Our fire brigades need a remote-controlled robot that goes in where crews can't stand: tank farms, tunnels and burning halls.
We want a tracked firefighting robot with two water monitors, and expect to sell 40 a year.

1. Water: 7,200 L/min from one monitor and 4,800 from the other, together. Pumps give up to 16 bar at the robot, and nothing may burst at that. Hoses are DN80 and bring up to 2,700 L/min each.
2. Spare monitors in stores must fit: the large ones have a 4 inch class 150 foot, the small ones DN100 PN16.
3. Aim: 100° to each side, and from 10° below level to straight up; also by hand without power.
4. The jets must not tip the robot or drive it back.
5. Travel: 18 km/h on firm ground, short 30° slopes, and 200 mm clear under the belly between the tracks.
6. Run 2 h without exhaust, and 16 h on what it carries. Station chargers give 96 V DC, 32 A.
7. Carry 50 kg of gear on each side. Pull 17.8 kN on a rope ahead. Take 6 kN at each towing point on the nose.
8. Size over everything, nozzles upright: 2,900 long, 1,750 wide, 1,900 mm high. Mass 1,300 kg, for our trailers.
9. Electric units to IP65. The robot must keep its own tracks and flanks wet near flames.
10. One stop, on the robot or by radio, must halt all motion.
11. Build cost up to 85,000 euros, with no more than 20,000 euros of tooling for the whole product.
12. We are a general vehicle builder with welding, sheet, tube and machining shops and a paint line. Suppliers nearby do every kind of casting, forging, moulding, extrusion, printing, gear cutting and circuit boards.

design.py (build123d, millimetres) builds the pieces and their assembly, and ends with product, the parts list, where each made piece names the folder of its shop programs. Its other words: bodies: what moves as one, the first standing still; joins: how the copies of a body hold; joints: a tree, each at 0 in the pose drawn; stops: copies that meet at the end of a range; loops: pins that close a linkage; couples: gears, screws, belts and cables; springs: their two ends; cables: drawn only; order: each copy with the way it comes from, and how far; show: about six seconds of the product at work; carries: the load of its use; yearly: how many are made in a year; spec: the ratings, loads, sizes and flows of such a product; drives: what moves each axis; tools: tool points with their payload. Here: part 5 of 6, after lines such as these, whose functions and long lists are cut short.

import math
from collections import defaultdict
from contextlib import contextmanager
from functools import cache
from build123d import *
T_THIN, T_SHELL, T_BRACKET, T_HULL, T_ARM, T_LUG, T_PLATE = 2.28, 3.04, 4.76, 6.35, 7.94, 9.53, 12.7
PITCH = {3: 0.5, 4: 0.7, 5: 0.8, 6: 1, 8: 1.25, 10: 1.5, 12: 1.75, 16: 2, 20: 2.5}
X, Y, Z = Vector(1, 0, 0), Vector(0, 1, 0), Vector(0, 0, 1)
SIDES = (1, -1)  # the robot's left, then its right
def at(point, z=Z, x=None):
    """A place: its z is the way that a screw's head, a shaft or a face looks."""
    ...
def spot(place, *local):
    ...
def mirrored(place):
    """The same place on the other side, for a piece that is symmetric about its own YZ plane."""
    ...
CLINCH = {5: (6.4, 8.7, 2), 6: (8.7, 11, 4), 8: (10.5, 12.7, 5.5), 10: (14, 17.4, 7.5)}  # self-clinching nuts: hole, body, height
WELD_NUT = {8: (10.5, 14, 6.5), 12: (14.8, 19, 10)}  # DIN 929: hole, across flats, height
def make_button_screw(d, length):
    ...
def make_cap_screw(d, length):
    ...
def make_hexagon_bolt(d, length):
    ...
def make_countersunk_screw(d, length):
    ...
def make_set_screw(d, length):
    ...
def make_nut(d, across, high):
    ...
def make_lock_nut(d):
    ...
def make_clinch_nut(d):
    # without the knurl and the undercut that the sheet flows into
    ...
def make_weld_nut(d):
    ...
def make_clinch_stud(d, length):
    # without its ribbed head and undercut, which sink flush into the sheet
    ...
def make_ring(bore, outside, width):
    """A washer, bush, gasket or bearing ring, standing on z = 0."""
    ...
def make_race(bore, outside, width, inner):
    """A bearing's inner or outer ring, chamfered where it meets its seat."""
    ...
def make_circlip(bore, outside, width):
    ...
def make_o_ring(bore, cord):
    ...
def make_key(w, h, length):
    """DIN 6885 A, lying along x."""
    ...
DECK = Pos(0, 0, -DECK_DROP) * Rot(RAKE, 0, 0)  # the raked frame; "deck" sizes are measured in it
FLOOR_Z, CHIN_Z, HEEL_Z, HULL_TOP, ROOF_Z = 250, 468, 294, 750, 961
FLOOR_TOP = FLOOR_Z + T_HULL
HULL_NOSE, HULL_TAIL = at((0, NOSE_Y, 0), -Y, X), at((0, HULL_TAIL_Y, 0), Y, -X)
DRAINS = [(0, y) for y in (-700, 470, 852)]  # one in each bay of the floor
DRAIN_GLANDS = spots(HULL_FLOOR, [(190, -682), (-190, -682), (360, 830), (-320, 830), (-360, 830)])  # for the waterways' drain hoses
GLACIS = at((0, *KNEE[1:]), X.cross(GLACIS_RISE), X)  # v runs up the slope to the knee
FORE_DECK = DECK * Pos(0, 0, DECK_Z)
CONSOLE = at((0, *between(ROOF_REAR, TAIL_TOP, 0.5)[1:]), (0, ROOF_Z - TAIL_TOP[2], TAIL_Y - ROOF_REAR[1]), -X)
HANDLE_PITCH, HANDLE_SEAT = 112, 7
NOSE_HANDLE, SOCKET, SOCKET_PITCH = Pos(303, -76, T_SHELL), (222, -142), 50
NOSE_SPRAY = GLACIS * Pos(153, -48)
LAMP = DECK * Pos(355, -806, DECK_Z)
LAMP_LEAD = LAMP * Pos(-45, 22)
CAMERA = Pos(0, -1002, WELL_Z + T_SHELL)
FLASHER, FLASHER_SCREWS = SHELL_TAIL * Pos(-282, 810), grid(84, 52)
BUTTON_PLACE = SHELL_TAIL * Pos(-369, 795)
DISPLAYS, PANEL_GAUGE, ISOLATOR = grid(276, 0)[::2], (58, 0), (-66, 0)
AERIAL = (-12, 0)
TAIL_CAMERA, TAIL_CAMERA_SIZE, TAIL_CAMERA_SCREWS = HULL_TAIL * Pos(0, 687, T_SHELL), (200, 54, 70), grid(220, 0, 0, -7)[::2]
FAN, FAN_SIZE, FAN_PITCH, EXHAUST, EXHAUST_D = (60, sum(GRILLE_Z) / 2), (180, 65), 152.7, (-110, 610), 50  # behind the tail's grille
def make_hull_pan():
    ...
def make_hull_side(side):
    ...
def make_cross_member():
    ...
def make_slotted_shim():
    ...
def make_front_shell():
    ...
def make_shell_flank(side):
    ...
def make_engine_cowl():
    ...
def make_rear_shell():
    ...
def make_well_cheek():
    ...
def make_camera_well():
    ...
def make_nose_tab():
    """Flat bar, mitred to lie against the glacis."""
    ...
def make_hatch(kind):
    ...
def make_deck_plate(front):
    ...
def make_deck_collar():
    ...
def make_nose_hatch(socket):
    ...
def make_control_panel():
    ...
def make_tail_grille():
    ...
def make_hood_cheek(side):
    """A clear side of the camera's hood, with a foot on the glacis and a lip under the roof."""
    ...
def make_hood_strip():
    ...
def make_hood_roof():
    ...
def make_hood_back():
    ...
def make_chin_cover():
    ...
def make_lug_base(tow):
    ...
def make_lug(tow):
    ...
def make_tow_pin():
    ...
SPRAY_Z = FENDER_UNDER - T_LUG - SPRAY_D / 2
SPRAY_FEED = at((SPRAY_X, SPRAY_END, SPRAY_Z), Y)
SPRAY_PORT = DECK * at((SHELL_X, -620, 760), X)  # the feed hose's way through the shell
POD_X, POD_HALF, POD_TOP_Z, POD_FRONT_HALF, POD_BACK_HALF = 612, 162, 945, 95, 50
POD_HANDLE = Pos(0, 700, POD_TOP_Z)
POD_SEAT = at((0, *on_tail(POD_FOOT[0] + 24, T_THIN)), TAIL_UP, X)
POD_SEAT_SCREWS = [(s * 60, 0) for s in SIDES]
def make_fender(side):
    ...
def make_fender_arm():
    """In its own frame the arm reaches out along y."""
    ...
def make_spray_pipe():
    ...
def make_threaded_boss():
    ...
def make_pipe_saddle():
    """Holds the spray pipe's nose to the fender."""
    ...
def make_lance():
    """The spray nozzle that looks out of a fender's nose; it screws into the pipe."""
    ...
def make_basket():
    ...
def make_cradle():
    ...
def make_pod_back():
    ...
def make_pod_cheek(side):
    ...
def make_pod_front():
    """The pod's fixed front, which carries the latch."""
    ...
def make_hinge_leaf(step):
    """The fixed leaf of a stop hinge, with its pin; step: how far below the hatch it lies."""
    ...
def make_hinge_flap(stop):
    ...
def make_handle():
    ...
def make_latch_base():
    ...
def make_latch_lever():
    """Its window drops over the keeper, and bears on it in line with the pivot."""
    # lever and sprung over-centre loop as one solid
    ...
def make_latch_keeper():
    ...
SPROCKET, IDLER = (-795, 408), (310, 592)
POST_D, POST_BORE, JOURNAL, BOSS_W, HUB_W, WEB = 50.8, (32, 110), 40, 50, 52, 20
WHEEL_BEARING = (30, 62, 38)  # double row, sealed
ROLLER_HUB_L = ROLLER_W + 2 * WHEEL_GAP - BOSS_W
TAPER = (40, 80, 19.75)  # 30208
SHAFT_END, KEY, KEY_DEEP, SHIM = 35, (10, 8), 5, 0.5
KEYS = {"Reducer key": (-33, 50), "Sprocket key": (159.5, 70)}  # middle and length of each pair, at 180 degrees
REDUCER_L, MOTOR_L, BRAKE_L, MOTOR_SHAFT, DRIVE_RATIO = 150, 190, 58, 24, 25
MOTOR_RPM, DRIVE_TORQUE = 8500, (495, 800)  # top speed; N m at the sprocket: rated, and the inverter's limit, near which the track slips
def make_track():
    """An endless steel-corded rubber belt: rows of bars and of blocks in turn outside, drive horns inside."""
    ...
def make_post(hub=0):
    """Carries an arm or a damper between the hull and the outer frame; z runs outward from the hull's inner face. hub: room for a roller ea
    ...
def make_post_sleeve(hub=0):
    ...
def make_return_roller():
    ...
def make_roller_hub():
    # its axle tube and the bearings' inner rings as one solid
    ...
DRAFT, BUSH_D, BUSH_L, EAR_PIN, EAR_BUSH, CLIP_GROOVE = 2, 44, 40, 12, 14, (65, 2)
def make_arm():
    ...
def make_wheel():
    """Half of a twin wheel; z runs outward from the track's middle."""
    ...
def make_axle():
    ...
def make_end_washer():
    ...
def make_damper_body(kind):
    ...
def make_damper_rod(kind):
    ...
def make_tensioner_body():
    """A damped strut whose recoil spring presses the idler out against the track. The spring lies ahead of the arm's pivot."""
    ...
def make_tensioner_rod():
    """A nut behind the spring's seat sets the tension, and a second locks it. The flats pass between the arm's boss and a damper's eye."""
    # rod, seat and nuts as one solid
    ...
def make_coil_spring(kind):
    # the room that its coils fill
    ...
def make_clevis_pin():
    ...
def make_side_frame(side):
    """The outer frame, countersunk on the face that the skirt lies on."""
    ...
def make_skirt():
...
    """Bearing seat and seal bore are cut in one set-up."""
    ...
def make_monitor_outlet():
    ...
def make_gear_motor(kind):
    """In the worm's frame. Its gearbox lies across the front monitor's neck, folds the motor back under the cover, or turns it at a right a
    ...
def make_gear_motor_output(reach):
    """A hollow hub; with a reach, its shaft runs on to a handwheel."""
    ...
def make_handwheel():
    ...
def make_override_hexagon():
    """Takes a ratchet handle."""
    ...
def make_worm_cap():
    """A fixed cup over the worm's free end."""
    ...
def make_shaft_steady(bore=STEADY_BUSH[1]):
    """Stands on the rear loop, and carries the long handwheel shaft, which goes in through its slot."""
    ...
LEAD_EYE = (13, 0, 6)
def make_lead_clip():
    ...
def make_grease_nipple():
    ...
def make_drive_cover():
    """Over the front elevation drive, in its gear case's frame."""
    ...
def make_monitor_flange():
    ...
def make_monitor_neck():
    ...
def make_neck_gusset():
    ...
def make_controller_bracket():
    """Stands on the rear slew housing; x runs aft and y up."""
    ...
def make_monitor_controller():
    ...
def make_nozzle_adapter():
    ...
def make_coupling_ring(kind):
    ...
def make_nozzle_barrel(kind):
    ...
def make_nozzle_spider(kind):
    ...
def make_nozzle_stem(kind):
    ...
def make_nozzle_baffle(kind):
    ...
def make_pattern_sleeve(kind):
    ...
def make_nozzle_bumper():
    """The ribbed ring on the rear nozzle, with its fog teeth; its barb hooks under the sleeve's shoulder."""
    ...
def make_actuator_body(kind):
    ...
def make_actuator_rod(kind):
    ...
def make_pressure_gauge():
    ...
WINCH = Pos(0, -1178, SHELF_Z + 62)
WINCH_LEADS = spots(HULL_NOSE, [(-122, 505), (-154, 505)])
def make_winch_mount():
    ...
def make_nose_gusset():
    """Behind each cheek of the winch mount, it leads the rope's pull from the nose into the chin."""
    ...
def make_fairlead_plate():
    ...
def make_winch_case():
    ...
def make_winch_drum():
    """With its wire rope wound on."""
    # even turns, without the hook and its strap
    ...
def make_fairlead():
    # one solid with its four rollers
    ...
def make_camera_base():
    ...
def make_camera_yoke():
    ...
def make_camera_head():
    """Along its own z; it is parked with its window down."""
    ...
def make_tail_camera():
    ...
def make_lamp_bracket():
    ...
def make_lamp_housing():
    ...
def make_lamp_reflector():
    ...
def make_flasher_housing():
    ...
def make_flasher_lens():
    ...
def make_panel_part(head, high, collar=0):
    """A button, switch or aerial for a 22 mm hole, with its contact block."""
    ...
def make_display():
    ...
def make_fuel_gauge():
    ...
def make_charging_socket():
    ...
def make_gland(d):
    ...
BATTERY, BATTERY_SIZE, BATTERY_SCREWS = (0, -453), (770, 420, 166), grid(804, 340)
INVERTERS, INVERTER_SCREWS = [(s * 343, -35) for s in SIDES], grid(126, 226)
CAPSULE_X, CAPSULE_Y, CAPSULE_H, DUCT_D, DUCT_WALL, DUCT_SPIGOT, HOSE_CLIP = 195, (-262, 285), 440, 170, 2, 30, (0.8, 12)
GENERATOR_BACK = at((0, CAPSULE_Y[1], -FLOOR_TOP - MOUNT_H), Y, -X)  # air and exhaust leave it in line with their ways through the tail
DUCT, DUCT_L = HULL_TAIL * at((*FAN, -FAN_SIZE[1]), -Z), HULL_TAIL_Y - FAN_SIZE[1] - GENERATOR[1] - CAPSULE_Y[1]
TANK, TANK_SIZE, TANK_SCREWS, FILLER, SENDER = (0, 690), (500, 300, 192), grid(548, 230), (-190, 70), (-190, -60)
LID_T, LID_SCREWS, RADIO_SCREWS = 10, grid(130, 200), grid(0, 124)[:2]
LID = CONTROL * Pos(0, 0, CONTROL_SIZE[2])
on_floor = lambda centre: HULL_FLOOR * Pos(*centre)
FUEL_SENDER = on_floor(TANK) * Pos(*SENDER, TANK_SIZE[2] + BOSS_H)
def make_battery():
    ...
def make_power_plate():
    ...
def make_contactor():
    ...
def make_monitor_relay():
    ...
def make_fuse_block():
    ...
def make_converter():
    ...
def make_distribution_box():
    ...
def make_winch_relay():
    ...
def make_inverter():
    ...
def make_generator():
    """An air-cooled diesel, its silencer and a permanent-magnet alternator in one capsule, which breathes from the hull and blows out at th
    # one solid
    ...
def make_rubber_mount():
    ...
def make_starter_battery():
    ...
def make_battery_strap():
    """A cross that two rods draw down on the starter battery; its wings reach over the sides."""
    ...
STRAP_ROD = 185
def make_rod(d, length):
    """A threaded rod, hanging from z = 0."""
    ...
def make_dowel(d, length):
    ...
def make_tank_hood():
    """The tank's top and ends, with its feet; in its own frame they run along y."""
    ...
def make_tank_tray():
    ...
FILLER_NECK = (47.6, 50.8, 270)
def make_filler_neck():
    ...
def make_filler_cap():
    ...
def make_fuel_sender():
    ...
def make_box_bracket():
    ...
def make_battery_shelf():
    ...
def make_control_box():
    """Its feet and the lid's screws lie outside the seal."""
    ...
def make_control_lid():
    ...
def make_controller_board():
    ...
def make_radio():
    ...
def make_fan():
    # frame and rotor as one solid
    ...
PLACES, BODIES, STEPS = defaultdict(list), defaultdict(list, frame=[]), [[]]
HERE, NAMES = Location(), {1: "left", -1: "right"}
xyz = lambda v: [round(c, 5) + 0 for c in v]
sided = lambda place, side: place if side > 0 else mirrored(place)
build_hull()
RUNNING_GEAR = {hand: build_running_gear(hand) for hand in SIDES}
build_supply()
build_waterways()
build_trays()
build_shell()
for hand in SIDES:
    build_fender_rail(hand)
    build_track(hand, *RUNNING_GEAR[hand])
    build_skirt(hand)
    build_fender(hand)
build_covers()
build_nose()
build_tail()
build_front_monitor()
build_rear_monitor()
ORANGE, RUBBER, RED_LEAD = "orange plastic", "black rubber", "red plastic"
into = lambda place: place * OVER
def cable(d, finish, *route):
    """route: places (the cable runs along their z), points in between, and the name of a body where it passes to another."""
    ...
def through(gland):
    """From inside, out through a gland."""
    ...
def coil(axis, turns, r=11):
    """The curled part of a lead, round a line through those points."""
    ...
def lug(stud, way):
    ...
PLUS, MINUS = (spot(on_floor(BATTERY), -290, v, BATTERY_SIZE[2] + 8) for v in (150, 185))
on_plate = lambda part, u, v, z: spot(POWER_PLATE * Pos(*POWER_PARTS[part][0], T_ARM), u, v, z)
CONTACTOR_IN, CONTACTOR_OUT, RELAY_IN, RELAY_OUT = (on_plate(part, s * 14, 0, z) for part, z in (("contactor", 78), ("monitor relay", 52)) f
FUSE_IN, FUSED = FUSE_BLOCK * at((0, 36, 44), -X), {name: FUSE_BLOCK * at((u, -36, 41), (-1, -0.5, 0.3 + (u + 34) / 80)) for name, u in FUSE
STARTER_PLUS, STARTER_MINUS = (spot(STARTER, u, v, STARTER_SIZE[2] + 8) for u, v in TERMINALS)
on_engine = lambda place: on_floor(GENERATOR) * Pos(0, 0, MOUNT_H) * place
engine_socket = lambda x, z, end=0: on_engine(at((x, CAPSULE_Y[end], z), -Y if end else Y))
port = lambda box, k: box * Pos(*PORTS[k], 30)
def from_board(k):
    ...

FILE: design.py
def wire_power():
    cable(12, ORANGE, FUSE_IN, (-335, -640, 600), (-320, -510, 575), (-262, -405, 568), (-235, -365, 500), lug(PLUS, (-0.6, 1, -0.2)))
    cable(12, ORANGE, FUSED["drives"], (-235, -640, 580), (-205, -494, 567), (-165, -410, 548), lug(CONTACTOR_IN, (0.2, 1, -0.2)))
    for s, (x, y) in zip(SIDES, INVERTERS):
        stud, plug = lambda k: (x + s * 26 * k, y - 75, FLOOR_TOP + 82), at((x + s * 12, y + 75, FLOOR_TOP + 84))
        cable(12, ORANGE, lug(CONTACTOR_OUT, (0.3, 1, 0)), *([(-60, -220, 480), (190, -175, 370)] if s > 0 else [(-190, -200, 440)]), lug(stud(-2), (s, 0.8, -0.1)))
        cable(12, ORANGE, lug(MINUS, (0.5 * (s > 0), 1, 0.2)), *([(-150, -185, 385), (230, -190, 345)] if s > 0 else [(-303, -190, 395)]), lug(stud(-1), (0.5 * (s > 0), 1, -0.2)))
        for k in range(3):
            u = stud(k)[0]
            cable(10, ORANGE, lug(stud(k), (0, -1, 0.2)), at((u, -250, 430), -Y), at((u, -490 - 12 * k, 430), -Y), (s * (220 + 25 * k), -625 - 8 * k, 470), at((s * (160 + 25 * k), SPROCKET[0] + 45, 512), -Y))
        cable(6, RUBBER, plug, (s * 400, -20, 405), (s * 412, -250, 440), (s * 405, -560, 450), (s * 300, -660, 530), (s * 200, -755, 575), at((s * 185, SPROCKET[0], SPROCKET[1] + 122), -Z))
        cable(6, RUBBER, port(FRONT_BOX, 1 + (s > 0)), (140 + s * 20, -720, 640), (s * 40 + 40, -790, 560), at((s * 60, SPROCKET[0], SPROCKET[1] + 76), -Z))  # brake
    cable(6, ORANGE, FUSED["converter"], (-230, -735, 640), (-170, -660, 560), (-110, -500, 570), (-50, -415, 540), at(on_plate("converter", -75, -40, 25), X))
    cable(6, ORANGE, lug(MINUS, (1, 0.2, 0.1)), (-60, -248, 445), at(on_plate("converter", -75, 45, 25), X))
    cable(8, ORANGE, FUSED["generator"], (-225, -700, 610), (-185, -630, 572), (-140, -494, 567), (-95, -400, 545), (-75, -250, 530), engine_socket(-60, 240))
    cable(8, ORANGE, lug(MINUS, (1, 0.5, 0.3)), (-130, -215, 490), engine_socket(-90, 240))
    cable(12, ORANGE, mirrored(GLACIS * at((*SOCKET, T_SHELL - 30), -Z)), (-170, -880, 575), (-100, -680, 540), at((-100, -620, FLOOR_TOP + BATTERY_SIZE[2]), -Z))
    for k, (finish, stud) in enumerate(((RED_LEAD, STARTER_PLUS), (RUBBER, STARTER_MINUS))):
        x, relay = stud.X, lambda u, way: WINCH_RELAY * at((u + 28 * k, 0, 68), way)
        cable(10, finish, lug(stud, (0.1, 1, 0)), (x + 20, -205, 735), (-215 + 85 * k, -175, 650), engine_socket(-150 + 40 * k, 330))
        cable(6, finish, lug(stud, (0.5, 1, 0)), (x + 50, -225, 720), (-120 + 50 * k, -222, 570), (40 + 20 * k, -228, 490), at(on_plate("converter", -55 + 20 * k, 55, 25), -Y))
        cable(12, finish, lug(stud, (-0.3, 1, 0)), (x - 15, -212, 725), (x * 0.3 - 165, -215, 595), (-245 + 30 * k, -300, 565), (-235 + 25 * k, -390, 568), (-250 + 20 * k, -494, 592), (-200 + 35 * k, -640, 605), relay(-42, Y))
        cable(12, finish, relay(14, -Y), (-135 + 25 * k, -740, 580), (-150 + 28 * k, -950, 535), *through(WINCH_LEADS[1 - k]), (-160 + 20 * k, -1200 - 15 * k, 515), WINCH * at((-176, -58, 28 * k - 14), (-0.6 * k, 0.1, 1)))


def wire_control():
    cable(8, RUBBER, at(on_plate("converter", 75, 25, 25), X), (235, -240, 490), (222, -150, 580), *map(into, from_board(3)[::-1]))
    cable(10, RUBBER, at(on_plate("converter", 0, 55, 25), Y), (115, -225, 505), (135, -320, 548), (165, -410, 558), (172, -510, 580), (178, -610, 608), (205, -712, 635), into(port(FRONT_BOX, 4)))
    cable(10, RUBBER, at(on_plate("converter", 35, 55, 25), Y), (240, -100, 480), (252, 300, 560), (265, 480, 690), into(port(REAR_BOX, 11)))
    left, right = (at((x, y + 75, FLOOR_TOP + 84)) for x, y in INVERTERS)
    cable(8, RUBBER, at(on_plate("converter", -75, 5, 25), -X), lug(RELAY_IN, (-1, 0, 0.3)))
    cable(8, RUBBER, lug(RELAY_OUT, (0.3, -1, 0.5)), (60, -410, 560), (130, -495, 572), (135, -620, 605), (135, -705, 640), into(port(FRONT_BOX, 15)))
    cable(8, RUBBER, lug(RELAY_OUT, (0.3, 1, 0.5)), (150, -165, 545), (225, -80, 560), (235, 300, 600), (250, 470, 700), into(port(REAR_BOX, 12)))
    cable(5, RUBBER, port(FRONT_BOX, 10), (235, -720, 630), (190, -590, 585), (150, -420, 567), (0, -405, 490), at(on_plate("monitor relay", 0, -20, 25), Y))
    cable(6, RUBBER, *from_board(1), (256, -120, 630), (250, -50, 520), (300, 25, 425), into(left))
    cable(6, RUBBER, left * Pos(-12, 0), (250, -50, 405), (130, -165, 440), (-130, -165, 440), (-250, -50, 405), into(right))
    cable(13, RUBBER, *from_board(4), (150, -135, 620), (95, -200, 590), (80, -320, 575), (110, -480, 585), (210, -610, 595), (315, -690, 612), (318, -745, 652), (275, -735, 682), into(port(FRONT_BOX, 5)))
    cable(13, RUBBER, *from_board(0), (305, 100, 690), (275, 400, 715), (270, 545, 715), into(port(REAR_BOX, 5)))
    radio = LID * Pos(0, 0, LID_T)
    cable(8, RUBBER, *from_board(2), spot(radio, 135, 0, -15), spot(radio, 95, 0, 16), radio * at((38, 0, 18), -X))
    on_panel = lambda part, r: CONSOLE * at((part[0], r, -21), -Y)
    cable(5, RUBBER, radio * Pos(20, 30, 40), (225, -170, 762), (245, 100, 745), (235, 420, 745), (205, 600, 770), (170, 850, 910), on_panel(AERIAL, 9.5))
    for k, part, r in ((6, ISOLATOR, 9.5), (7, PANEL_GAUGE, 21), (8, DISPLAYS[0], 26), (14, DISPLAYS[1], 26)):
        cable(6, RUBBER, port(REAR_BOX, k), (280, 670, 770), (170, 790, 880), (-part[0], 890, 930), on_panel(part, r))
    for s in SIDES:
        across = [(110, 730, 745), (-150, 850, 760)] * (s < 0)
        cable(6, RUBBER, port(REAR_BOX, (s > 0)), (290, 690, 745), *across, (s * 278, 930, 805), sided(FLASHER, s) * Pos(0, 0, -34))
        cable(6, RUBBER, port(REAR_BOX, 2 + (s > 0)), (290, 660, 738), *across, (s * 350, 930, 790), sided(BUTTON_PLACE, s) * Pos(0, 0, -32))
        cable(5, RUBBER, port(FRONT_BOX, 6 + 5 * (s > 0)), *([(285, -760, 670)] if s > 0 else [(60, -790, 670), (-250, -830, 670)]), *through(sided(LAMP_LEAD, s)), sided(LAMP * at((-46, 8, 56), (0, -1, 0.7)), s))
    cable(5, RUBBER, port(REAR_BOX, 4), (120, 640, 670), (75, 860, 670), HULL_TAIL * at((FAN[0] - FAN_SIZE[0] / 2, FAN[1] + 60, -45), X))
    cable(5, RUBBER, port(REAR_BOX, 13), (150, 560, 690), (-130, 590, 690), FUEL_SENDER * at((0, 0, 18), -Z))
    cable(5, RUBBER, port(REAR_BOX, 15), (250, 720, 705), (60, 880, 708), TAIL_CAMERA * Pos(0, 23))
    cable(6, RUBBER, port(REAR_BOX, 10), (120, 520, 680), engine_socket(60, 400, 1))
    cable(8, RUBBER, port(FRONT_BOX, 7), (90, -800, 600), (0, -945, 520), CAMERA * Pos(0, 0, -14), CAMERA)
    cable(5, RUBBER, port(FRONT_BOX, 0), (70, -750, 630), into(SPRAY_TAP * Pos(0, 0, VALVE_BOSS_H + 122)))
    cable(5, RUBBER, port(FRONT_BOX, 3), (180, -700, 620), (150, -590, 595), (100, -420, 575), (-90, -415, 500), at(on_plate("contactor", 0, -28, 40), Y))
    cable(5, RUBBER, port(FRONT_BOX, 8), (80, -735, 685), WINCH_RELAY * at((60, 0, 28), -X))


def wire_monitors():
    cable(9, RUBBER, port(FRONT_BOX, 9), (100, -770, 665), (-20, -745, 670), *through(FORE_DECK * Pos(*FRONT_LEAD)), WORMS["front slew"] * at((138, 43, 125), -Y))
    case, nozzle = SWIVELS["front elevation"][2], NOZZLES["front"]
    motor = lambda z: case * at((worm_offset(FRONT) - 22, 72, z), (1, -0.35, 0))
    cable(8, RUBBER, WORMS["front slew"] * at((62, -40, 104), -Y), "front body", *coil([(10, -660, 1012), (16, -676, 1036), (45, -690, 1032), (100, -694, 1024)], 9, 15)[:-2], (90, -664, 1020), case * at((-62, 92, 13), (0.3, -1, 0)), case * at((-40, 80, 11), (1, 0.3, 0)), case * at((-10, 86, 8), (1, 0.05, 0)), motor(5))
    cable(7, RUBBER, "front body", into(motor(16)), case * at((-10, 85, 17), -X), case * at((-87, 10, 17), -Y), case * at((-62, -84, 13), (0.15, -1, 0)), *coil([(85, -678, 1255), (104, -690, 1310), (112, -696, 1370)], 13),
          "front outlet", NOZZLE_AT["front"] * Rot(0, 0, nozzle["turn"]) * Pos(nozzle["rod"] + 8, 0, ACTUATOR_Z))
    cable(4, RUBBER, "front outlet", FRONT_OUTLET * GAUGE * at((26, 0, 22), X), (90, -590, 1380), NOZZLE_AT["front"] * Rot(0, 0, nozzle["turn"]) * Pos(nozzle["rod"], 12, ACTUATOR_Z))
    socket, end = lambda u: BOX_PLACE * at((u, -58, -80), -Y), lambda w: BOX_PLACE * at((-130, 0, w), -X)
    clip = SWIVELS["rear slew"][2] * LEAD_CLIP * at(LEAD_EYE, Y)
    slack = [(25, 835, 1040), (105, 875, 1085), (160, 810, 1135), (105, 728, 1178)]  # a loop that winds round the neck as the monitor slews
    cable(9, RUBBER, port(REAR_BOX, 9), (150, 720, 760), (75, 775, 865), (22, 788, 900), *through(Pos(*REAR_LEAD, ROOF_Z)), *slack[:2], "rear loop", *slack[2:], *through(clip), into(socket(-75)))
    cable(7, RUBBER, "rear loop", socket(-105), (-155, 600, 1120), (-130, 520, 1085), (-102, 490, 1135), WORMS["rear slew"] * at((150, 0, 100), -X))
    cable(7, RUBBER, "rear loop", end(-20), (-30, 548, 1345), (50, 525, 1290), WORMS["rear elevation"] * at((100, -28, 100), Y))
    cable(6, RUBBER, "rear loop", end(-90), (-175, 590, 1300), (-185, 520, 1160), (-160, 450, 1130), (-110, 440, 1220), "rear outlet", NOZZLE_AT["rear"] * Rot(0, 0, NOZZLES["rear"]["turn"]) * Pos(NOZZLES["rear"]["rod"] + 8, 0, ACTUATOR_Z))


def run_hoses():
    for s in SIDES:
        outlet, on_deck = lambda k: SPRAY_TAP * at((s * 32, 0, VALVE_BOSS_H + VALVE_PORTS[k]), X * s), lambda x, y, z: spot(DECK, s * x, y, z)
        cable(13, RUBBER, outlet(0), (s * 200, -600, 622), (s * 340, -595, 625), (s * 392, -660, 660), *through(sided(SPRAY_PORT, s)), on_deck(570, -550, 785), on_deck(605, -400, 800), on_deck(612, 365, SPRAY_Z), on_deck(561, 424, SPRAY_Z),
              into(sided(DECK * SPRAY_FEED * Pos(0, 0, 26), s)))
        cable(10, RUBBER, outlet(1), (s * 115, -735, 612), (s * 150, -850, 625), sided(NOSE_SPRAY * Pos(0, 0, -26), s))
    cable(7, RUBBER, FUEL_SENDER * at((0, -20, 10), -Y), (-180, 520, 470), engine_socket(-160, 170, 1))  # fuel
    cable(8, RUBBER, on_floor(TANK) * Pos(*FILLER, TANK_SIZE[2] + FILLER_NECK[2]) * at((0, 34, 3), Y), (-195, 850, 660), (-195, 870, 420), (-90, 860, 330), at((*DRAINS[2], FLOOR_Z), -Z))  # the tank's vent
    for valve, gland, via in zip(DRAIN_VALVES, DRAIN_GLANDS, ([(185, -672, 435)], [(-185, -672, 435)], [], [], [(-215, 900, 700), (-235, 860, 560), (-340, 800, 400)])):
        cable(10, RUBBER, valve * DRAIN_OUTLET, *via, *map(into, through(gland)[::-1]))
    cable(EXHAUST_D, "stainless steel", on_engine(GENERATOR_BACK * Pos(*EXHAUST, DUCT_SPIGOT)), *through(HULL_TAIL * Pos(*EXHAUST)))  # flexible exhaust, lagged


def hang_lanyards():
    """A wire rope in each pod carries it when it is open."""
    for s in SIDES:
        pod = DECK * Pos(s * POD_X, 0, 0)
        slack = [spot(pod, *p) for p in ((75, 790, 665), (60, 940, 590), (20, 990, 670), (40, 850, 830))]
        cable(3, "stainless steel", pod * POD_SEAT * at((*POD_SEAT_SCREWS[0], 3), (0.1, 1, 0.3)), *slack[:2], f"{NAMES[s]} pod", *slack[2:], pod * POD_HANDLE * at((HANDLE_PITCH / 2, 0, -5.5), (0, -1, 0.4)))


wire_power()
wire_control()
wire_monitors()
run_hoses()
hang_lanyards()


# ================================================================ what each piece is
STEEL, STAINLESS, SHEET_ALLOY, ALLOY = "mild steel S235", "stainless steel 304", "aluminium 5052-H32", "aluminium 6061-T6"
RED, BLACK, SLATE, CHARCOAL, BRIGHT = "#d22d23 paint", "#141416 paint", "#252b36 paint", "#1d1e21 paint", "stainless steel"


def made(folder, material, finish, threads=None):
    return {"folder": folder, "material": material, "finish": finish, **({"threads": threads} if threads else {})}


def bought(name, material, finish, grams, *threads, **more):
    return {"bought": name, "material": material, "finish": finish, "grams": grams, **({"threads": [t for group in threads for t in group]} if threads else {}), **more}


def standard(name):
    return {"bought": name, "finish": BRIGHT}


def tapped(places, d, depth, pitch=None, male=False):
    """Threads that run from each place down its z."""
    return [{"male": male, "d": d, "pitch": pitch or PITCH[d], "from": xyz(p.position), "to": xyz(spot(p, 0, 0, -depth))} for p in places]


def threaded(d, length, pitch=None):
    return tapped([HERE], d, length, pitch, True)


def fine_thread(d, low, high, male):
    return tapped([Pos(0, 0, high)], d, high - low, FINE, male)


def weld_nut(d, grams):
    high = WELD_NUT[d][2]
    return bought(f"hexagon weld nut DIN 929 M{d}, stainless", STAINLESS, BRIGHT, grams, tapped([Pos(0, 0, high)], d, high + 0.9))


def clinch_nut(d, grams):
    hole, _, high = CLINCH[d]
    return bought(f"self-clinching nut M{d} for a {hole} hole", "steel", "zinc steel", grams, tapped([Pos(0, 0, high)], d, high + 0.9))


def clinch_stud(d, length):
    return bought(f"self-clinching flush-head stud M{d}, {length} long", "steel", "zinc steel", round(0.0055 * d * d * length, 1), tapped([Pos(0, 0, length)], d, length - T_HULL, male=True))


MONITOR_RED, ANODISED = "#b5141c paint", "#1d1e21 anodised"
MOTOR = f"interior permanent-magnet motor 96 V 9 kW, 21 N m rated, 45 N m peak, {MOTOR_RPM} rpm, field-weakened from 4100, with encoder and thermistor, IP65"
REDUCER = f"planetary reducer {DRIVE_RATIO}:1, two stages, 700 N m rated, 1120 N m peak, input to {MOTOR_RPM} rpm"
BRAKE = f"spring-applied brake 24 V 50 W, 60 N m, disc balanced for {MOTOR_RPM} rpm"
HUB_BEARING, SHAFT_BEARING = "double-row hub bearing 30 x 62 x 38, sealed", "tapered hub bearing, 40 bore, 80 outside, 19.75 wide"
COIL_OVER = "coil-over damper 224 between eyes, 35 stroke, bushed eye 40, shot-peened SiCr spring 225 N/mm, free length 148"
FRONT_COIL_OVER = "coil-over damper 297 between eyes, 44 stroke, bushed eye 40, shot-peened SiCr spring 250 N/mm, free length 237"
TENSIONER = "coil-over track tensioner 392 between eyes, 41 stroke, M20 adjusting and lock nut, 40 kN, spring 164 N/mm, free length 183"
RETURN_ROLLER = "roller 150 x 60, polyurethane on aluminium, with two sealed ball bearings on a hub of 40 bore and 76 long, 6 kN"
SLEW_MOTOR = "gear motor 24 V 135 W, 100 rpm, with multi-turn absolute encoder and three-axis monitor controller"
LIFT_MOTOR, ANGLE_MOTOR = "gear motor 24 V 135 W, 85 rpm, with multi-turn absolute encoder", "right-angle gear motor 24 V 100 W, 80 rpm, with multi-turn absolute encoder"
WINCH_NAME = "winch with gear motor 12 V 1.3 kW, 17.8 kN, brake and 15 m of wire rope"
HINGE, CRANKED_HINGE = (f"torque hinge 56 x 50{crank}, 7 N m, with a stop at 70 degrees" for crank in ("", ", cranked 3"))
CAMERA_NAME = "pan-tilt camera with two servo motors, 24 V 20 W, IP67"

if __name__ == "__main__":
    assembly = Compound(children=[
        *[place * make_hull_pan() for place in PLACES["Hull pan"]],  # Hull pan
        *[place * make_hull_side(1) for place in PLACES["Hull side left"]],  # Hull side left
        *[place * make_hull_side(-1) for place in PLACES["Hull side right"]],  # Hull side right
        *[place * make_cross_member() for place in PLACES["Cross member"]],  # Cross member
        *[place * make_post() for place in PLACES["Post"]],  # Post
        *[place * make_post(ROLLER_HUB_L) for place in PLACES["Roller post"]],  # Roller post
        *[place * make_front_shell() for place in PLACES["Front shell"]],  # Front shell
        *[place * make_camera_well() for place in PLACES["Camera well"]],  # Camera well
        *[place * make_well_cheek() for place in PLACES["Well cheek"]],  # Well cheek
        *[place * make_nose_tab() for place in PLACES["Nose tab"]],  # Nose tab
        *[place * make_engine_cowl() for place in PLACES["Engine cowl"]],  # Engine cowl
        *[place * make_shell_flank(1) for place in PLACES["Shell flank left"]],  # Shell flank left
        *[place * make_shell_flank(-1) for place in PLACES["Shell flank right"]],  # Shell flank right
        *[place * make_rear_shell() for place in PLACES["Rear shell"]],  # Rear shell
        *[place * make_hatch("deck") for place in PLACES["Deck hatch"]],  # Deck hatch
        *[place * make_hatch("louvre") for place in PLACES["Louvre hatch"]],  # Louvre hatch
        *[place * make_hatch("side") for place in PLACES["Side hatch"]],  # Side hatch
        *[place * make_deck_plate(True) for place in PLACES["Front deck plate"]],  # Front deck plate
        *[place * make_deck_plate(False) for place in PLACES["Rear deck plate"]],  # Rear deck plate
        *[place * make_deck_collar() for place in PLACES["Deck collar"]],  # Deck collar
        *[place * make_nose_hatch(False) for place in PLACES["Nose hatch"]],  # Nose hatch
        *[place * make_nose_hatch(True) for place in PLACES["Socket hatch"]],  # Socket hatch
        *[place * make_control_panel() for place in PLACES["Control panel"]],  # Control panel
        *[place * make_tail_grille() for place in PLACES["Tail grille"]],  # Tail grille
        *[place * make_hood_cheek(1) for place in PLACES["Hood cheek left"]],  # Hood cheek left
        *[place * make_hood_cheek(-1) for place in PLACES["Hood cheek right"]],  # Hood cheek right
        *[place * make_hood_strip() for place in PLACES["Hood strip"]],  # Hood strip
        *[place * make_hood_roof() for place in PLACES["Hood roof"]],  # Hood roof
        *[place * make_hood_back() for place in PLACES["Hood back"]],  # Hood back
        *[place * make_chin_cover() for place in PLACES["Chin cover"]],  # Chin cover
        *[place * make_lug_base(True) for place in PLACES["Tow base"]],  # Tow base
        *[place * make_lug(True) for place in PLACES["Tow lug"]],  # Tow lug
        *[place * make_tow_pin() for place in PLACES["Tow pin"]],  # Tow pin
        *[place * make_lug_base(False) for place in PLACES["Lashing base"]],  # Lashing base
        *[place * make_lug(False) for place in PLACES["Lashing lug"]],  # Lashing lug
        *[place * make_fender(1) for place in PLACES["Fender left"]],  # Fender left
        *[place * make_fender(-1) for place in PLACES["Fender right"]],  # Fender right
        *[place * make_fender_arm() for place in PLACES["Fender arm"]],  # Fender arm
        *[place * make_spray_pipe() for place in PLACES["Spray pipe"]],  # Spray pipe
        *[place * make_threaded_boss() for place in PLACES["Threaded boss"]],  # Threaded boss
        *[place * make_basket() for place in PLACES["Basket"]],  # Basket
        *[place * make_cradle() for place in PLACES["Cradle"]],  # Cradle
        *[place * make_pod_back() for place in PLACES["Pod back"]],  # Pod back
        *[place * make_pod_cheek(1) for place in PLACES["Pod cheek left"]],  # Pod cheek left
        *[place * make_pod_cheek(-1) for place in PLACES["Pod cheek right"]],  # Pod cheek right
        *[place * make_pod_front() for place in PLACES["Pod front"]],  # Pod front
        *[place * make_post_sleeve() for place in PLACES["Post sleeve"]],  # Post sleeve
        *[place * make_post_sleeve(ROLLER_HUB_L) for place in PLACES["Roller sleeve"]],  # Roller sleeve
        *[place * make_arm() for place in PLACES["Swing arm"]],  # Swing arm
        *[place * make_wheel() for place in PLACES["Road wheel"]],  # Road wheel
        *[place * make_axle() for place in PLACES["Axle"]],  # Axle
        *[place * make_clevis_pin() for place in PLACES["Clevis pin"]],  # Clevis pin
        *[place * make_side_frame(1) for place in PLACES["Outer frame left"]],  # Outer frame left
        *[place * make_side_frame(-1) for place in PLACES["Outer frame right"]],  # Outer frame right
        *[place * make_skirt() for place in PLACES["Skirt"]],  # Skirt
        *[place * make_flash("long") for place in PLACES["Long flash"]],  # Long flash
        *[place * make_flash("short") for place in PLACES["Short flash"]],  # Short flash
        *[place * make_drive_housing() for place in PLACES["Drive housing"]],  # Drive housing
        *[place * make_drive_shaft() for place in PLACES["Drive shaft"]],  # Drive shaft
        *[place * make_sprocket() for place in PLACES["Sprocket"]],  # Sprocket
        *[place * make_pipe("side main") for place in PLACES["Side main"]],  # Side main
        *[place * make_pipe("cross nipple") for place in PLACES["Cross nipple"]],  # Cross nipple
        *[place * make_pipe("front riser") for place in PLACES["Front riser"]],  # Front riser
        *[place * make_pipe("rear main") for place in PLACES["Rear main"]],  # Rear main
        *[place * make_pipe("rear riser") for place in PLACES["Rear riser"]],  # Rear riser
        *[place * make_pipe("loop nipple") for place in PLACES["Loop nipple"]],  # Loop nipple
        *[place * make_collector_back() for place in PLACES["Collector back"]],  # Collector back
        *[place * make_collector_wall() for place in PLACES["Collector wall"]],  # Collector wall
        *[place * make_collector_face() for place in PLACES["Collector face"]],  # Collector face
        *[place * make_pipe_hanger() for place in PLACES["Pipe hanger"]],  # Pipe hanger
        *[place * make_front_bridge() for place in PLACES["Front bridge"]],  # Front bridge
        *[place * make_rear_bridge() for place in PLACES["Rear bridge"]],  # Rear bridge
        *[place * make_deck_flange("front") for place in PLACES["Front deck flange"]],  # Front deck flange
        *[place * make_deck_flange("rear") for place in PLACES["Rear deck flange"]],  # Rear deck flange
        *[place * make_slew_base() for place in PLACES["Slew base"]],  # Slew base

        *[place * make_front_spigot() for place in PLACES["Front spigot"]],  # Front spigot
        *[place * make_trunnion() for place in PLACES["Trunnion"]],  # Trunnion
        *[place * make_monitor_body() for place in PLACES["Monitor body"]],  # Monitor body
        *[place * make_monitor_outlet() for place in PLACES["Monitor outlet"]],  # Monitor outlet
        *[place * make_bearing_cap(FRONT) for place in PLACES["Front bearing cap"]],  # Front bearing cap
        *[place * make_bearing_cap(REAR) for place in PLACES["Rear bearing cap"]],  # Rear bearing cap
        *[place * make_gear_case(FRONT) for place in PLACES["Front gear case"]],  # Front gear case
        *[place * make_gear_case(REAR) for place in PLACES["Rear gear case"]],  # Rear gear case
        *[place * make_worm() for place in PLACES["Worm"]],  # Worm
        *[place * make_worm_bush() for place in PLACES["Worm bush"]],  # Worm bush
        *[place * make_worm_cap() for place in PLACES["Worm cap"]],  # Worm cap
        *[place * make_drive_cover() for place in PLACES["Drive cover"]],  # Drive cover
        *[place * make_monitor_flange() for place in PLACES["Monitor flange"]],  # Monitor flange
        *[place * make_monitor_neck() for place in PLACES["Monitor neck"]],  # Monitor neck
        *[place * make_neck_gusset() for place in PLACES["Neck gusset"]],  # Neck gusset
        *[place * make_rear_spigot() for place in PLACES["Rear spigot"]],  # Rear spigot
        *[place * make_rear_housing() for place in PLACES["Swivel housing"]],  # Swivel housing
        *[place * make_controller_bracket() for place in PLACES["Controller bracket"]],  # Controller bracket
        *[place * make_shaft_steady() for place in PLACES["Shaft steady"]],  # Shaft steady
        *[place * make_nozzle_adapter() for place in PLACES["Nozzle adapter"]],  # Nozzle adapter
        *[place * make_coupling_ring("front") for place in PLACES["Front coupling ring"]],  # Front coupling ring
        *[place * make_coupling_ring("rear") for place in PLACES["Rear coupling ring"]],  # Rear coupling ring
        *[place * make_nozzle_barrel("front") for place in PLACES["Front nozzle barrel"]],  # Front nozzle barrel
        *[place * make_nozzle_barrel("rear") for place in PLACES["Rear nozzle barrel"]],  # Rear nozzle barrel
        *[place * make_nozzle_spider("front") for place in PLACES["Front nozzle spider"]],  # Front nozzle spider
        *[place * make_nozzle_spider("rear") for place in PLACES["Rear nozzle spider"]],  # Rear nozzle spider
        *[place * make_nozzle_stem("front") for place in PLACES["Front nozzle stem"]],  # Front nozzle stem
        *[place * make_nozzle_stem("rear") for place in PLACES["Rear nozzle stem"]],  # Rear nozzle stem
        *[place * make_nozzle_baffle("front") for place in PLACES["Front nozzle baffle"]],  # Front nozzle baffle
        *[place * make_nozzle_baffle("rear") for place in PLACES["Rear nozzle baffle"]],  # Rear nozzle baffle
        *[place * make_pattern_sleeve("front") for place in PLACES["Front pattern sleeve"]],  # Front pattern sleeve
        *[place * make_pattern_sleeve("rear") for place in PLACES["Rear pattern sleeve"]],  # Rear pattern sleeve
        *[place * make_nozzle_bumper() for place in PLACES["Nozzle bumper"]],  # Nozzle bumper
        *[place * make_winch_mount() for place in PLACES["Winch mount"]],  # Winch mount
        *[place * make_fairlead_plate() for place in PLACES["Fairlead plate"]],  # Fairlead plate
        *[place * make_power_plate() for place in PLACES["Power plate"]],  # Power plate
        *[place * make_battery_strap() for place in PLACES["Battery strap"]],  # Battery strap
        *[place * make_tank_hood() for place in PLACES["Tank hood"]],  # Tank hood
        *[place * make_tank_tray() for place in PLACES["Tank tray"]],  # Tank tray
        *[place * make_filler_neck() for place in PLACES["Filler neck"]],  # Filler neck
        *[place * make_nose_gusset() for place in PLACES["Nose gusset"]],  # Nose gusset
        *[place * make_bridge_rib() for place in PLACES["Bridge rib"]],  # Bridge rib
        *[place * make_bridge_floor() for place in PLACES["Bridge floor"]],  # Bridge floor
        *[place * make_bridge_diaphragm() for place in PLACES["Bridge diaphragm"]],  # Bridge diaphragm
        *[place * make_collector_ear() for place in PLACES["Collector ear"]],  # Collector ear
        *[place * make_end_washer() for place in PLACES["End washer"]],  # End washer
        *[place * make_controller_board() for place in PLACES["Controller board"]],  # Controller board
        *[place * make_box_bracket() for place in PLACES["Box bracket"]],  # Box bracket
        *[place * make_battery_shelf() for place in PLACES["Battery shelf"]],  # Battery shelf
        *[place * make_valve_boss() for place in PLACES["Valve boss"]],  # Valve boss
        *[place * make_track() for place in PLACES["Track"]],  # Track
        *[place * make_motor_stator() for place in PLACES["Motor stator"]],  # Motor stator
        *[place * make_motor_rotor() for place in PLACES["Motor rotor"]],  # Motor rotor
        *[place * make_reducer_case() for place in PLACES["Reducer case"]],  # Reducer case
        *[place * make_reducer_carrier() for place in PLACES["Reducer carrier"]],  # Reducer carrier
        *[place * make_reducer_sun() for place in PLACES["Reducer sun"]],  # Reducer sun
        *[place * make_brake_magnet() for place in PLACES["Brake magnet"]],  # Brake magnet
        *[place * make_brake_disc() for place in PLACES["Brake disc"]],  # Brake disc
        *[place * make_taper_cup() for place in PLACES["Taper cup"]],  # Taper cup
        *[place * make_taper_cone() for place in PLACES["Taper cone"]],  # Taper cone
        *[place * make_ring(TAPER[0], 62, 7) for place in PLACES["Shaft seal"]],  # Shaft seal
        *[place * make_key(*KEY, KEYS["Reducer key"][1]) for place in PLACES["Reducer key"]],  # Reducer key
        *[place * make_key(*KEY, KEYS["Sprocket key"][1]) for place in PLACES["Sprocket key"]],  # Sprocket key
        *[place * make_ring(63, TAPER[1] - 0.2, SHIM) for place in PLACES["Bearing shim"]],  # Bearing shim
        *[place * make_ring(JOURNAL, BUSH_D, BUSH_L) for place in PLACES["Arm bush"]],  # Arm bush
        *[place * make_ring(EAR_PIN, EAR_BUSH, WEB) for place in PLACES["Ear bush"]],  # Ear bush
        *[place * make_race(46.1, *WHEEL_BEARING[1:], False) for place in PLACES["Wheel bearing outer ring"]],  # Wheel bearing outer ring
        *[place * make_race(WHEEL_BEARING[0], 46, WHEEL_BEARING[2], True) for place in PLACES["Wheel bearing inner ring"]],  # Wheel bearing inner ring
        *[place * make_circlip(55, *CLIP_GROOVE) for place in PLACES["Bore circlip"]],  # Bore circlip
        *[place * make_damper_body("Damper") for place in PLACES["Damper body"]],  # Damper body
        *[place * make_damper_rod("Damper") for place in PLACES["Damper rod"]],  # Damper rod
        *[place * make_coil_spring("Damper") for place in PLACES["Damper spring"]],  # Damper spring
        *[place * make_damper_body("Front damper") for place in PLACES["Front damper body"]],  # Front damper body
        *[place * make_damper_rod("Front damper") for place in PLACES["Front damper rod"]],  # Front damper rod
        *[place * make_coil_spring("Front damper") for place in PLACES["Front damper spring"]],  # Front damper spring
        *[place * make_tensioner_body() for place in PLACES["Tensioner body"]],  # Tensioner body
        *[place * make_tensioner_rod() for place in PLACES["Tensioner rod"]],  # Tensioner rod
        *[place * make_coil_spring("Tensioner") for place in PLACES["Tensioner spring"]],  # Tensioner spring
        *[place * make_return_roller() for place in PLACES["Return roller"]],  # Return roller
        *[place * make_roller_hub() for place in PLACES["Roller hub"]],  # Roller hub
        *[place * make_circlip(9, 18.5, 1.1) for place in PLACES["E-clip"]],  # E-clip
        *[place * make_tee() for place in PLACES["Tee"]],  # Tee
        *[place * make_bend(MAIN_D, MAIN_BEND, 90) for place in PLACES["Main bend"]],  # Main bend
        *[place * make_bend(REAR_D, SHORT_BEND, 90) for place in PLACES["Short bend"]],  # Short bend
        *[place * make_bend(REAR_D, LONG_BEND, 90) for place in PLACES["Long bend"]],  # Long bend
        *[place * make_bend(REAR_D, LONG_BEND, 180) for place in PLACES["Return bend"]],  # Return bend
        *[place * make_inlet() for place in PLACES["Hose inlet"]],  # Hose inlet
        *[place * make_o_ring(96, 3.5) for place in PLACES["Inlet O-ring"]],  # Inlet O-ring
        *[place * make_o_ring(94.5, 3.5) for place in PLACES["Front swivel O-ring"]],  # Front swivel O-ring
        *[place * make_o_ring(84.5, 3.5) for place in PLACES["Rear swivel O-ring"]],  # Rear swivel O-ring
        *[place * make_o_ring(FRONT + 2 * WHEEL_HUB, 2.5) for place in PLACES["Front cap O-ring"]],  # Front cap O-ring
        *[place * make_o_ring(REAR + 2 * WHEEL_HUB, 2.5) for place in PLACES["Rear cap O-ring"]],  # Rear cap O-ring
        *[place * make_o_ring(112.5, 3.5) for place in PLACES["Front sleeve O-ring"]],  # Front sleeve O-ring
        *[place * make_o_ring(78.5, 3.5) for place in PLACES["Rear sleeve O-ring"]],  # Rear sleeve O-ring
        *[place * make_ring(MAIN_D - 2 * PIPE_WALL, GASKET_SEAT[0] - 1, 2) for place in PLACES["Front flange gasket"]],  # Front flange gasket
        *[place * make_ring(REAR_D, GASKET_SEAT[0] - 1, 2) for place in PLACES["Rear flange gasket"]],  # Rear flange gasket
        *[place * make_ring(*SOCKET_GASKET, GASKET) for place in PLACES["Socket gasket"]],  # Socket gasket
        *[place * make_ring(NOZZLES["front"]["bore"], NOZZLES["front"]["rim"] - 1, GASKET) for place in PLACES["Front nozzle gasket"]],  # Front nozzle gasket
        *[place * make_ring(NOZZLES["rear"]["bore"], NOZZLES["rear"]["rim"] - 1, GASKET) for place in PLACES["Rear nozzle gasket"]],  # Rear nozzle gasket
        *[place * make_spray_nozzle() for place in PLACES["Spray nozzle"]],  # Spray nozzle
        *[place * make_nose_nozzle() for place in PLACES["Nose nozzle"]],  # Nose nozzle
        *[place * make_lance() for place in PLACES["Lance"]],  # Lance
        *[place * make_hose_fitting() for place in PLACES["Hose fitting"]],  # Hose fitting
        *[place * make_pipe_saddle() for place in PLACES["Pipe saddle"]],  # Pipe saddle
        *[place * make_spray_valve() for place in PLACES["Spray valve"]],  # Spray valve
        *[place * make_drain_valve() for place in PLACES["Drain valve"]],  # Drain valve
        *[place * make_screw_plug() for place in PLACES["Screw plug"]],  # Screw plug
        *[place * make_race(FRONT + RACE + 0.1, FRONT + 2 * RACE, RACE_Z[1] - RACE_Z[0], False) for place in PLACES["Front race outer ring"]],  # Front race outer ring
        *[place * make_race(FRONT, FRONT + RACE, RACE_Z[1] - RACE_Z[0], True) for place in PLACES["Front race inner ring"]],  # Front race inner ring
        *[place * make_race(REAR + RACE + 0.1, REAR + 2 * RACE, RACE_Z[1] - RACE_Z[0], False) for place in PLACES["Rear race outer ring"]],  # Rear race outer ring
        *[place * make_race(REAR, REAR + RACE, RACE_Z[1] - RACE_Z[0], True) for place in PLACES["Rear race inner ring"]],  # Rear race inner ring
        *[place * make_circlip(FRONT - 2 * CLIP_DEEP, FRONT + 7, CLIP_T) for place in PLACES["Front circlip"]],  # Front circlip
        *[place * make_circlip(REAR - 2 * CLIP_DEEP, REAR + 7, CLIP_T) for place in PLACES["Rear circlip"]],  # Rear circlip
        *[place * make_circlip(111, 122, CLIP_T) for place in PLACES["Coupling circlip"]],  # Coupling circlip
        *[place * make_worm_wheel(FRONT) for place in PLACES["Front worm wheel"]],  # Front worm wheel
        *[place * make_worm_wheel(REAR) for place in PLACES["Rear worm wheel"]],  # Rear worm wheel
        *[place * make_key(*SWIVEL_KEY) for place in PLACES["Swivel key"]],  # Swivel key
        *[place * make_circlip(FRONT - 2 * GUIDE_STRIP[0], FRONT, GUIDE_STRIP[1] - 0.1) for place in PLACES["Guide strip"]],  # Guide strip
        *[place * make_dowel(6, 16) for place in PLACES["Dowel"]],  # Dowel
        *[place * make_gear_motor("across") for place in PLACES["Front slew motor"]],  # Front slew motor
        *[place * make_gear_motor_output(0) for place in PLACES["Front slew motor output"]],  # Front slew motor output
        *[place * make_gear_motor("folded") for place in PLACES["Front elevation motor"]],  # Front elevation motor
        *[place * make_gear_motor_output(0) for place in PLACES["Front elevation motor output"]],  # Front elevation motor output
        *[place * make_gear_motor("angle") for place in PLACES["Rear slew motor"]],  # Rear slew motor
        *[place * make_gear_motor_output(HANDWHEEL_Z["rear slew"]) for place in PLACES["Rear slew motor output"]],  # Rear slew motor output
        *[place * make_gear_motor("angle") for place in PLACES["Rear elevation motor"]],  # Rear elevation motor
        *[place * make_gear_motor_output(HANDWHEEL_Z["rear elevation"]) for place in PLACES["Rear elevation motor output"]],  # Rear elevation motor output
        *[place * make_actuator_body("front") for place in PLACES["Front actuator"]],  # Front actuator
        *[place * make_actuator_rod("front") for place in PLACES["Front actuator rod"]],  # Front actuator rod
        *[place * make_actuator_body("rear") for place in PLACES["Rear actuator"]],  # Rear actuator
        *[place * make_actuator_rod("rear") for place in PLACES["Rear actuator rod"]],  # Rear actuator rod
        *[place * make_handwheel() for place in PLACES["Handwheel"]],  # Handwheel
        *[place * make_override_hexagon() for place in PLACES["Override hexagon"]],  # Override hexagon
        *[place * make_lead_clip() for place in PLACES["Lead clip"]],  # Lead clip
        *[place * make_ring(*STEADY_BUSH) for place in PLACES["Steady bush"]],  # Steady bush
        *[place * make_grease_nipple() for place in PLACES["Grease nipple"]],  # Grease nipple
        *[place * make_pressure_gauge() for place in PLACES["Pressure gauge"]],  # Pressure gauge
        *[place * make_monitor_controller() for place in PLACES["Monitor controller"]],  # Monitor controller
        *[place * make_hinge_leaf(0) for place in PLACES["Hinge leaf"]],  # Hinge leaf
        *[place * make_hinge_flap(9.5) for place in PLACES["Hinge flap"]],  # Hinge flap
        *[place * make_hinge_leaf(T_SHELL) for place in PLACES["Cranked hinge leaf"]],  # Cranked hinge leaf
        *[place * make_hinge_flap(9.5) for place in PLACES["Cranked hinge flap"]],  # Cranked hinge flap
        *[place * make_hinge_leaf(0) for place in PLACES["Pod hinge leaf"]],  # Pod hinge leaf
        *[place * make_hinge_flap(24) for place in PLACES["Pod hinge flap"]],  # Pod hinge flap
        *[place * make_handle() for place in PLACES["Handle"]],  # Handle
        *[place * make_latch_base() for place in PLACES["Latch base"]],  # Latch base
        *[place * make_latch_lever() for place in PLACES["Latch lever"]],  # Latch lever
        *[place * make_latch_keeper() for place in PLACES["Latch keeper"]],  # Latch keeper
        *[place * make_winch_case() for place in PLACES["Winch case"]],  # Winch case
        *[place * make_winch_drum() for place in PLACES["Winch drum"]],  # Winch drum
        *[place * make_fairlead() for place in PLACES["Fairlead"]],  # Fairlead
        *[place * make_camera_base() for place in PLACES["Camera base"]],  # Camera base
        *[place * make_camera_yoke() for place in PLACES["Camera yoke"]],  # Camera yoke
        *[place * make_camera_head() for place in PLACES["Camera head"]],  # Camera head
        *[place * make_tail_camera() for place in PLACES["Tail camera"]],  # Tail camera
        *[place * make_lamp_bracket() for place in PLACES["Lamp bracket"]],  # Lamp bracket
        *[place * make_lamp_housing() for place in PLACES["Lamp housing"]],  # Lamp housing
        *[place * make_lamp_reflector() for place in PLACES["Lamp reflector"]],  # Lamp reflector
        *[place * make_flasher_housing() for place in PLACES["Red flasher housing"]],  # Red flasher housing
        *[place * make_flasher_lens() for place in PLACES["Red flasher lens"]],  # Red flasher lens
        *[place * make_flasher_housing() for place in PLACES["Blue flasher housing"]],  # Blue flasher housing
        *[place * make_flasher_lens() for place in PLACES["Blue flasher lens"]],  # Blue flasher lens
        *[place * make_panel_part(40, 36, 42) for place in PLACES["Stop button"]],  # Stop button
        *[place * make_panel_part(28, 14) for place in PLACES["Start button"]],  # Start button
        *[place * make_panel_part(18, 18) for place in PLACES["Key switch"]],  # Key switch
        *[place * make_panel_part(36, 10) for place in PLACES["Aerial"]],  # Aerial
        *[place * make_display() for place in PLACES["Display"]],  # Display
        *[place * make_fuel_gauge() for place in PLACES["Fuel gauge"]],  # Fuel gauge
        *[place * make_charging_socket() for place in PLACES["Charging socket"]],  # Charging socket
        *[place * make_gland(12) for place in PLACES["Gland M12"]],  # Gland M12
        *[place * make_gland(16) for place in PLACES["Gland M16"]],  # Gland M16
        *[place * make_gland(20) for place in PLACES["Gland M20"]],  # Gland M20
        *[place * make_nut(12, 15, 2.8) for place in PLACES["Panel nut M12"]],  # Panel nut M12
        *[place * make_nut(16, 19, 2.8) for place in PLACES["Panel nut M16"]],  # Panel nut M16
        *[place * make_nut(20, 24, 3) for place in PLACES["Panel nut M20"]],  # Panel nut M20
        *[place * make_nut(22, 27, 3) for place in PLACES["Panel nut M22"]],  # Panel nut M22
        *[place * make_nut(42, 50, 6) for place in PLACES["Panel nut M42"]],  # Panel nut M42
        *[place * make_battery() for place in PLACES["Traction battery"]],  # Traction battery
        *[place * make_contactor() for place in PLACES["Contactor"]],  # Contactor
        *[place * make_monitor_relay() for place in PLACES["Monitor relay"]],  # Monitor relay
        *[place * make_fuse_block() for place in PLACES["Fuse block"]],  # Fuse block
        *[place * make_converter() for place in PLACES["Converter"]],  # Converter
        *[place * make_distribution_box() for place in PLACES["Distribution box"]],  # Distribution box
        *[place * make_winch_relay() for place in PLACES["Winch relay"]],  # Winch relay
        *[place * make_inverter() for place in PLACES["Inverter"]],  # Inverter
        *[place * make_generator() for place in PLACES["Generator set"]],  # Generator set
        *[place * make_rubber_mount() for place in PLACES["Rubber mount"]],  # Rubber mount
        *[place * make_starter_battery() for place in PLACES["Starter battery"]],  # Starter battery
        *[place * make_rod(6, STRAP_ROD) for place in PLACES["Strap rod"]],  # Strap rod
        *[place * make_filler_cap() for place in PLACES["Filler cap"]],  # Filler cap
        *[place * make_fuel_sender() for place in PLACES["Fuel sender"]],  # Fuel sender
        *[place * make_control_box() for place in PLACES["Control box"]],  # Control box
        *[place * make_control_lid() for place in PLACES["Control lid"]],  # Control lid
        *[place * make_radio() for place in PLACES["Radio"]],  # Radio
        *[place * make_fan() for place in PLACES["Fan"]],  # Fan
        *[place * make_ring(DUCT_D, DUCT_D + 2 * DUCT_WALL, DUCT_L) for place in PLACES["Air duct"]],  # Air duct
        *[place * make_ring(DUCT_D + 2 * DUCT_WALL, DUCT_D + 2 * (DUCT_WALL + HOSE_CLIP[0]), HOSE_CLIP[1]) for place in PLACES["Hose clip"]],  # Hose clip
        *[place * make_nut(4, 7, 3.2) for place in PLACES["Nut M4"]],  # Nut M4
        *[place * make_ring(6.4, 18, 1.6) for place in PLACES["Large washer M6"]],  # Large washer M6
        *[place * make_ring(13, 19.5, 2) for place in PLACES["Lock washer M12"]],  # Lock washer M12
        *[place * make_ring(17, 30, 3) for place in PLACES["Washer M16"]],  # Washer M16
        *[place * make_slotted_shim() for place in PLACES["Slotted shim"]],  # Slotted shim
        *[place * make_nut(16, 24, 14.8) for place in PLACES["Nut M16"]],  # Nut M16
        *[place * make_rod(16, FLANGE_STUD) for place in PLACES["Flange stud"]],  # Flange stud
        *[place * make_clinch_nut(5) for place in PLACES["Clinch nut M5"]],  # Clinch nut M5
        *[place * make_clinch_nut(6) for place in PLACES["Clinch nut M6"]],  # Clinch nut M6
        *[place * make_lock_nut(6) for place in PLACES["Lock nut M6"]],  # Lock nut M6
        *[place * make_lock_nut(8) for place in PLACES["Lock nut M8"]],  # Lock nut M8
        *[place * make_clinch_nut(8) for place in PLACES["Clinch nut M8"]],  # Clinch nut M8
        *[place * make_clinch_nut(10) for place in PLACES["Clinch nut M10"]],  # Clinch nut M10
        *[place * make_weld_nut(8) for place in PLACES["Weld nut M8"]],  # Weld nut M8
        *[place * make_weld_nut(12) for place in PLACES["Weld nut M12"]],  # Weld nut M12
        *[place * make_clinch_stud(6, 20) for place in PLACES["Clinch stud M6 20 long"]],  # Clinch stud M6 20 long
        *[place * make_clinch_stud(8, 18) for place in PLACES["Clinch stud M8 18 long"]],  # Clinch stud M8 18 long
        *[place * make_clinch_stud(8, 22) for place in PLACES["Clinch stud M8 22 long"]],  # Clinch stud M8 22 long
        *[place * make_button_screw(4, 8) for place in PLACES["Button screw M4x8"]],  # Button screw M4x8
        *[place * make_button_screw(4, 12) for place in PLACES["Button screw M4x12"]],  # Button screw M4x12
        *[place * make_button_screw(5, 6) for place in PLACES["Button screw M5x6"]],  # Button screw M5x6
        *[place * make_button_screw(5, 8) for place in PLACES["Button screw M5x8"]],  # Button screw M5x8
        *[place * make_button_screw(5, 10) for place in PLACES["Button screw M5x10"]],  # Button screw M5x10
        *[place * make_button_screw(5, 12) for place in PLACES["Button screw M5x12"]],  # Button screw M5x12
        *[place * make_button_screw(6, 10) for place in PLACES["Button screw M6x10"]],  # Button screw M6x10
        *[place * make_button_screw(6, 20) for place in PLACES["Button screw M6x20"]],  # Button screw M6x20
        *[place * make_button_screw(8, 16) for place in PLACES["Button screw M8x16"]],  # Button screw M8x16
        *[place * make_button_screw(8, 20) for place in PLACES["Button screw M8x20"]],  # Button screw M8x20
        *[place * make_button_screw(8, 25) for place in PLACES["Button screw M8x25"]],  # Button screw M8x25
        *[place * make_cap_screw(3, 6) for place in PLACES["Cap screw M3x6"]],  # Cap screw M3x6
        *[place * make_cap_screw(4, 16) for place in PLACES["Cap screw M4x16"]],  # Cap screw M4x16
        *[place * make_cap_screw(5, 12) for place in PLACES["Cap screw M5x12"]],  # Cap screw M5x12
        *[place * make_cap_screw(5, 16) for place in PLACES["Cap screw M5x16"]],  # Cap screw M5x16
        *[place * make_cap_screw(5, 20) for place in PLACES["Cap screw M5x20"]],  # Cap screw M5x20
        *[place * make_cap_screw(5, 50) for place in PLACES["Cap screw M5x50"]],  # Cap screw M5x50
        *[place * make_cap_screw(6, 12) for place in PLACES["Cap screw M6x12"]],  # Cap screw M6x12
        *[place * make_cap_screw(6, 16) for place in PLACES["Cap screw M6x16"]],  # Cap screw M6x16
        *[place * make_cap_screw(6, 20) for place in PLACES["Cap screw M6x20"]],  # Cap screw M6x20
        *[place * make_cap_screw(6, 35) for place in PLACES["Cap screw M6x35"]],  # Cap screw M6x35
        *[place * make_cap_screw(6, 60) for place in PLACES["Cap screw M6x60"]],  # Cap screw M6x60
        *[place * make_cap_screw(6, 65) for place in PLACES["Cap screw M6x65"]],  # Cap screw M6x65
        *[place * make_cap_screw(8, 16) for place in PLACES["Cap screw M8x16"]],  # Cap screw M8x16
        *[place * make_cap_screw(8, 25) for place in PLACES["Cap screw M8x25"]],  # Cap screw M8x25
        *[place * make_cap_screw(8, 55) for place in PLACES["Cap screw M8x55"]],  # Cap screw M8x55
        *[place * make_cap_screw(8, 60) for place in PLACES["Cap screw M8x60"]],  # Cap screw M8x60
        *[place * make_cap_screw(10, 16) for place in PLACES["Cap screw M10x16"]],  # Cap screw M10x16
        *[place * make_cap_screw(10, 25) for place in PLACES["Cap screw M10x25"]],  # Cap screw M10x25
        *[place * make_cap_screw(10, 30) for place in PLACES["Cap screw M10x30"]],  # Cap screw M10x30
        *[place * make_cap_screw(10, 35) for place in PLACES["Cap screw M10x35"]],  # Cap screw M10x35
        *[place * make_cap_screw(10, 45) for place in PLACES["Cap screw M10x45"]],  # Cap screw M10x45
        *[place * make_countersunk_screw(8, 30) for place in PLACES["Countersunk screw M8x30"]],  # Countersunk screw M8x30
        *[place * make_countersunk_screw(12, 35) for place in PLACES["Countersunk screw M12x35"]],  # Countersunk screw M12x35
        *[place * make_hexagon_bolt(8, 12) for place in PLACES["Hexagon bolt M8x12"]],  # Hexagon bolt M8x12
        *[place * make_hexagon_bolt(8, 16) for place in PLACES["Hexagon bolt M8x16"]],  # Hexagon bolt M8x16
        *[place * make_hexagon_bolt(8, 20) for place in PLACES["Hexagon bolt M8x20"]],  # Hexagon bolt M8x20
        *[place * make_hexagon_bolt(12, 25) for place in PLACES["Hexagon bolt M12x25"]],  # Hexagon bolt M12x25
        *[place * make_hexagon_bolt(12, 30) for place in PLACES["Hexagon bolt M12x30"]],  # Hexagon bolt M12x30
        *[place * make_set_screw(6, 8) for place in PLACES["Set screw M6x8"]],  # Set screw M6x8
        *[place * make_set_screw(10, 10) for place in PLACES["Set screw M10x10"]],  # Set screw M10x10
    ])

product = {
    "name": "Tracked firefighting robot",
    "yearly": 40,
    "pieces": {
        "Hull pan": made("hull_pan", STEEL, BLACK),
        "Hull side left": made("hull_side_left", "structural steel S355", BLACK),
        "Hull side right": made("hull_side_right", "structural steel S355", BLACK),
        "Cross member": made("cross_member", STEEL, BLACK),
        "Post": made("post", "structural steel S355", BLACK),
        "Roller post": made("roller_post", "structural steel S355", BLACK),
        "Front shell": made("front_shell", STEEL, RED),
        "Camera well": made("camera_well", STEEL, BLACK),
        "Well cheek": made("well_cheek", STEEL, BLACK),
        "Nose tab": made("nose_tab", STEEL, RED),
        "Engine cowl": made("engine_cowl", STEEL, RED),
        "Shell flank left": made("shell_flank_left", STEEL, RED),
        "Shell flank right": made("shell_flank_right", STEEL, RED),
        "Rear shell": made("rear_shell", STEEL, RED),
        "Deck hatch": made("deck_hatch", STEEL, BLACK),
        "Louvre hatch": made("louvre_hatch", STEEL, SLATE),
        "Side hatch": made("side_hatch", STEEL, SLATE),
        "Front deck plate": made("front_deck_plate", STEEL, BLACK),
        "Rear deck plate": made("rear_deck_plate", STEEL, BLACK),
        "Deck collar": made("deck_collar", STEEL, BLACK),
        "Nose hatch": made("nose_hatch", STEEL, SLATE),
        "Socket hatch": made("socket_hatch", STEEL, SLATE),
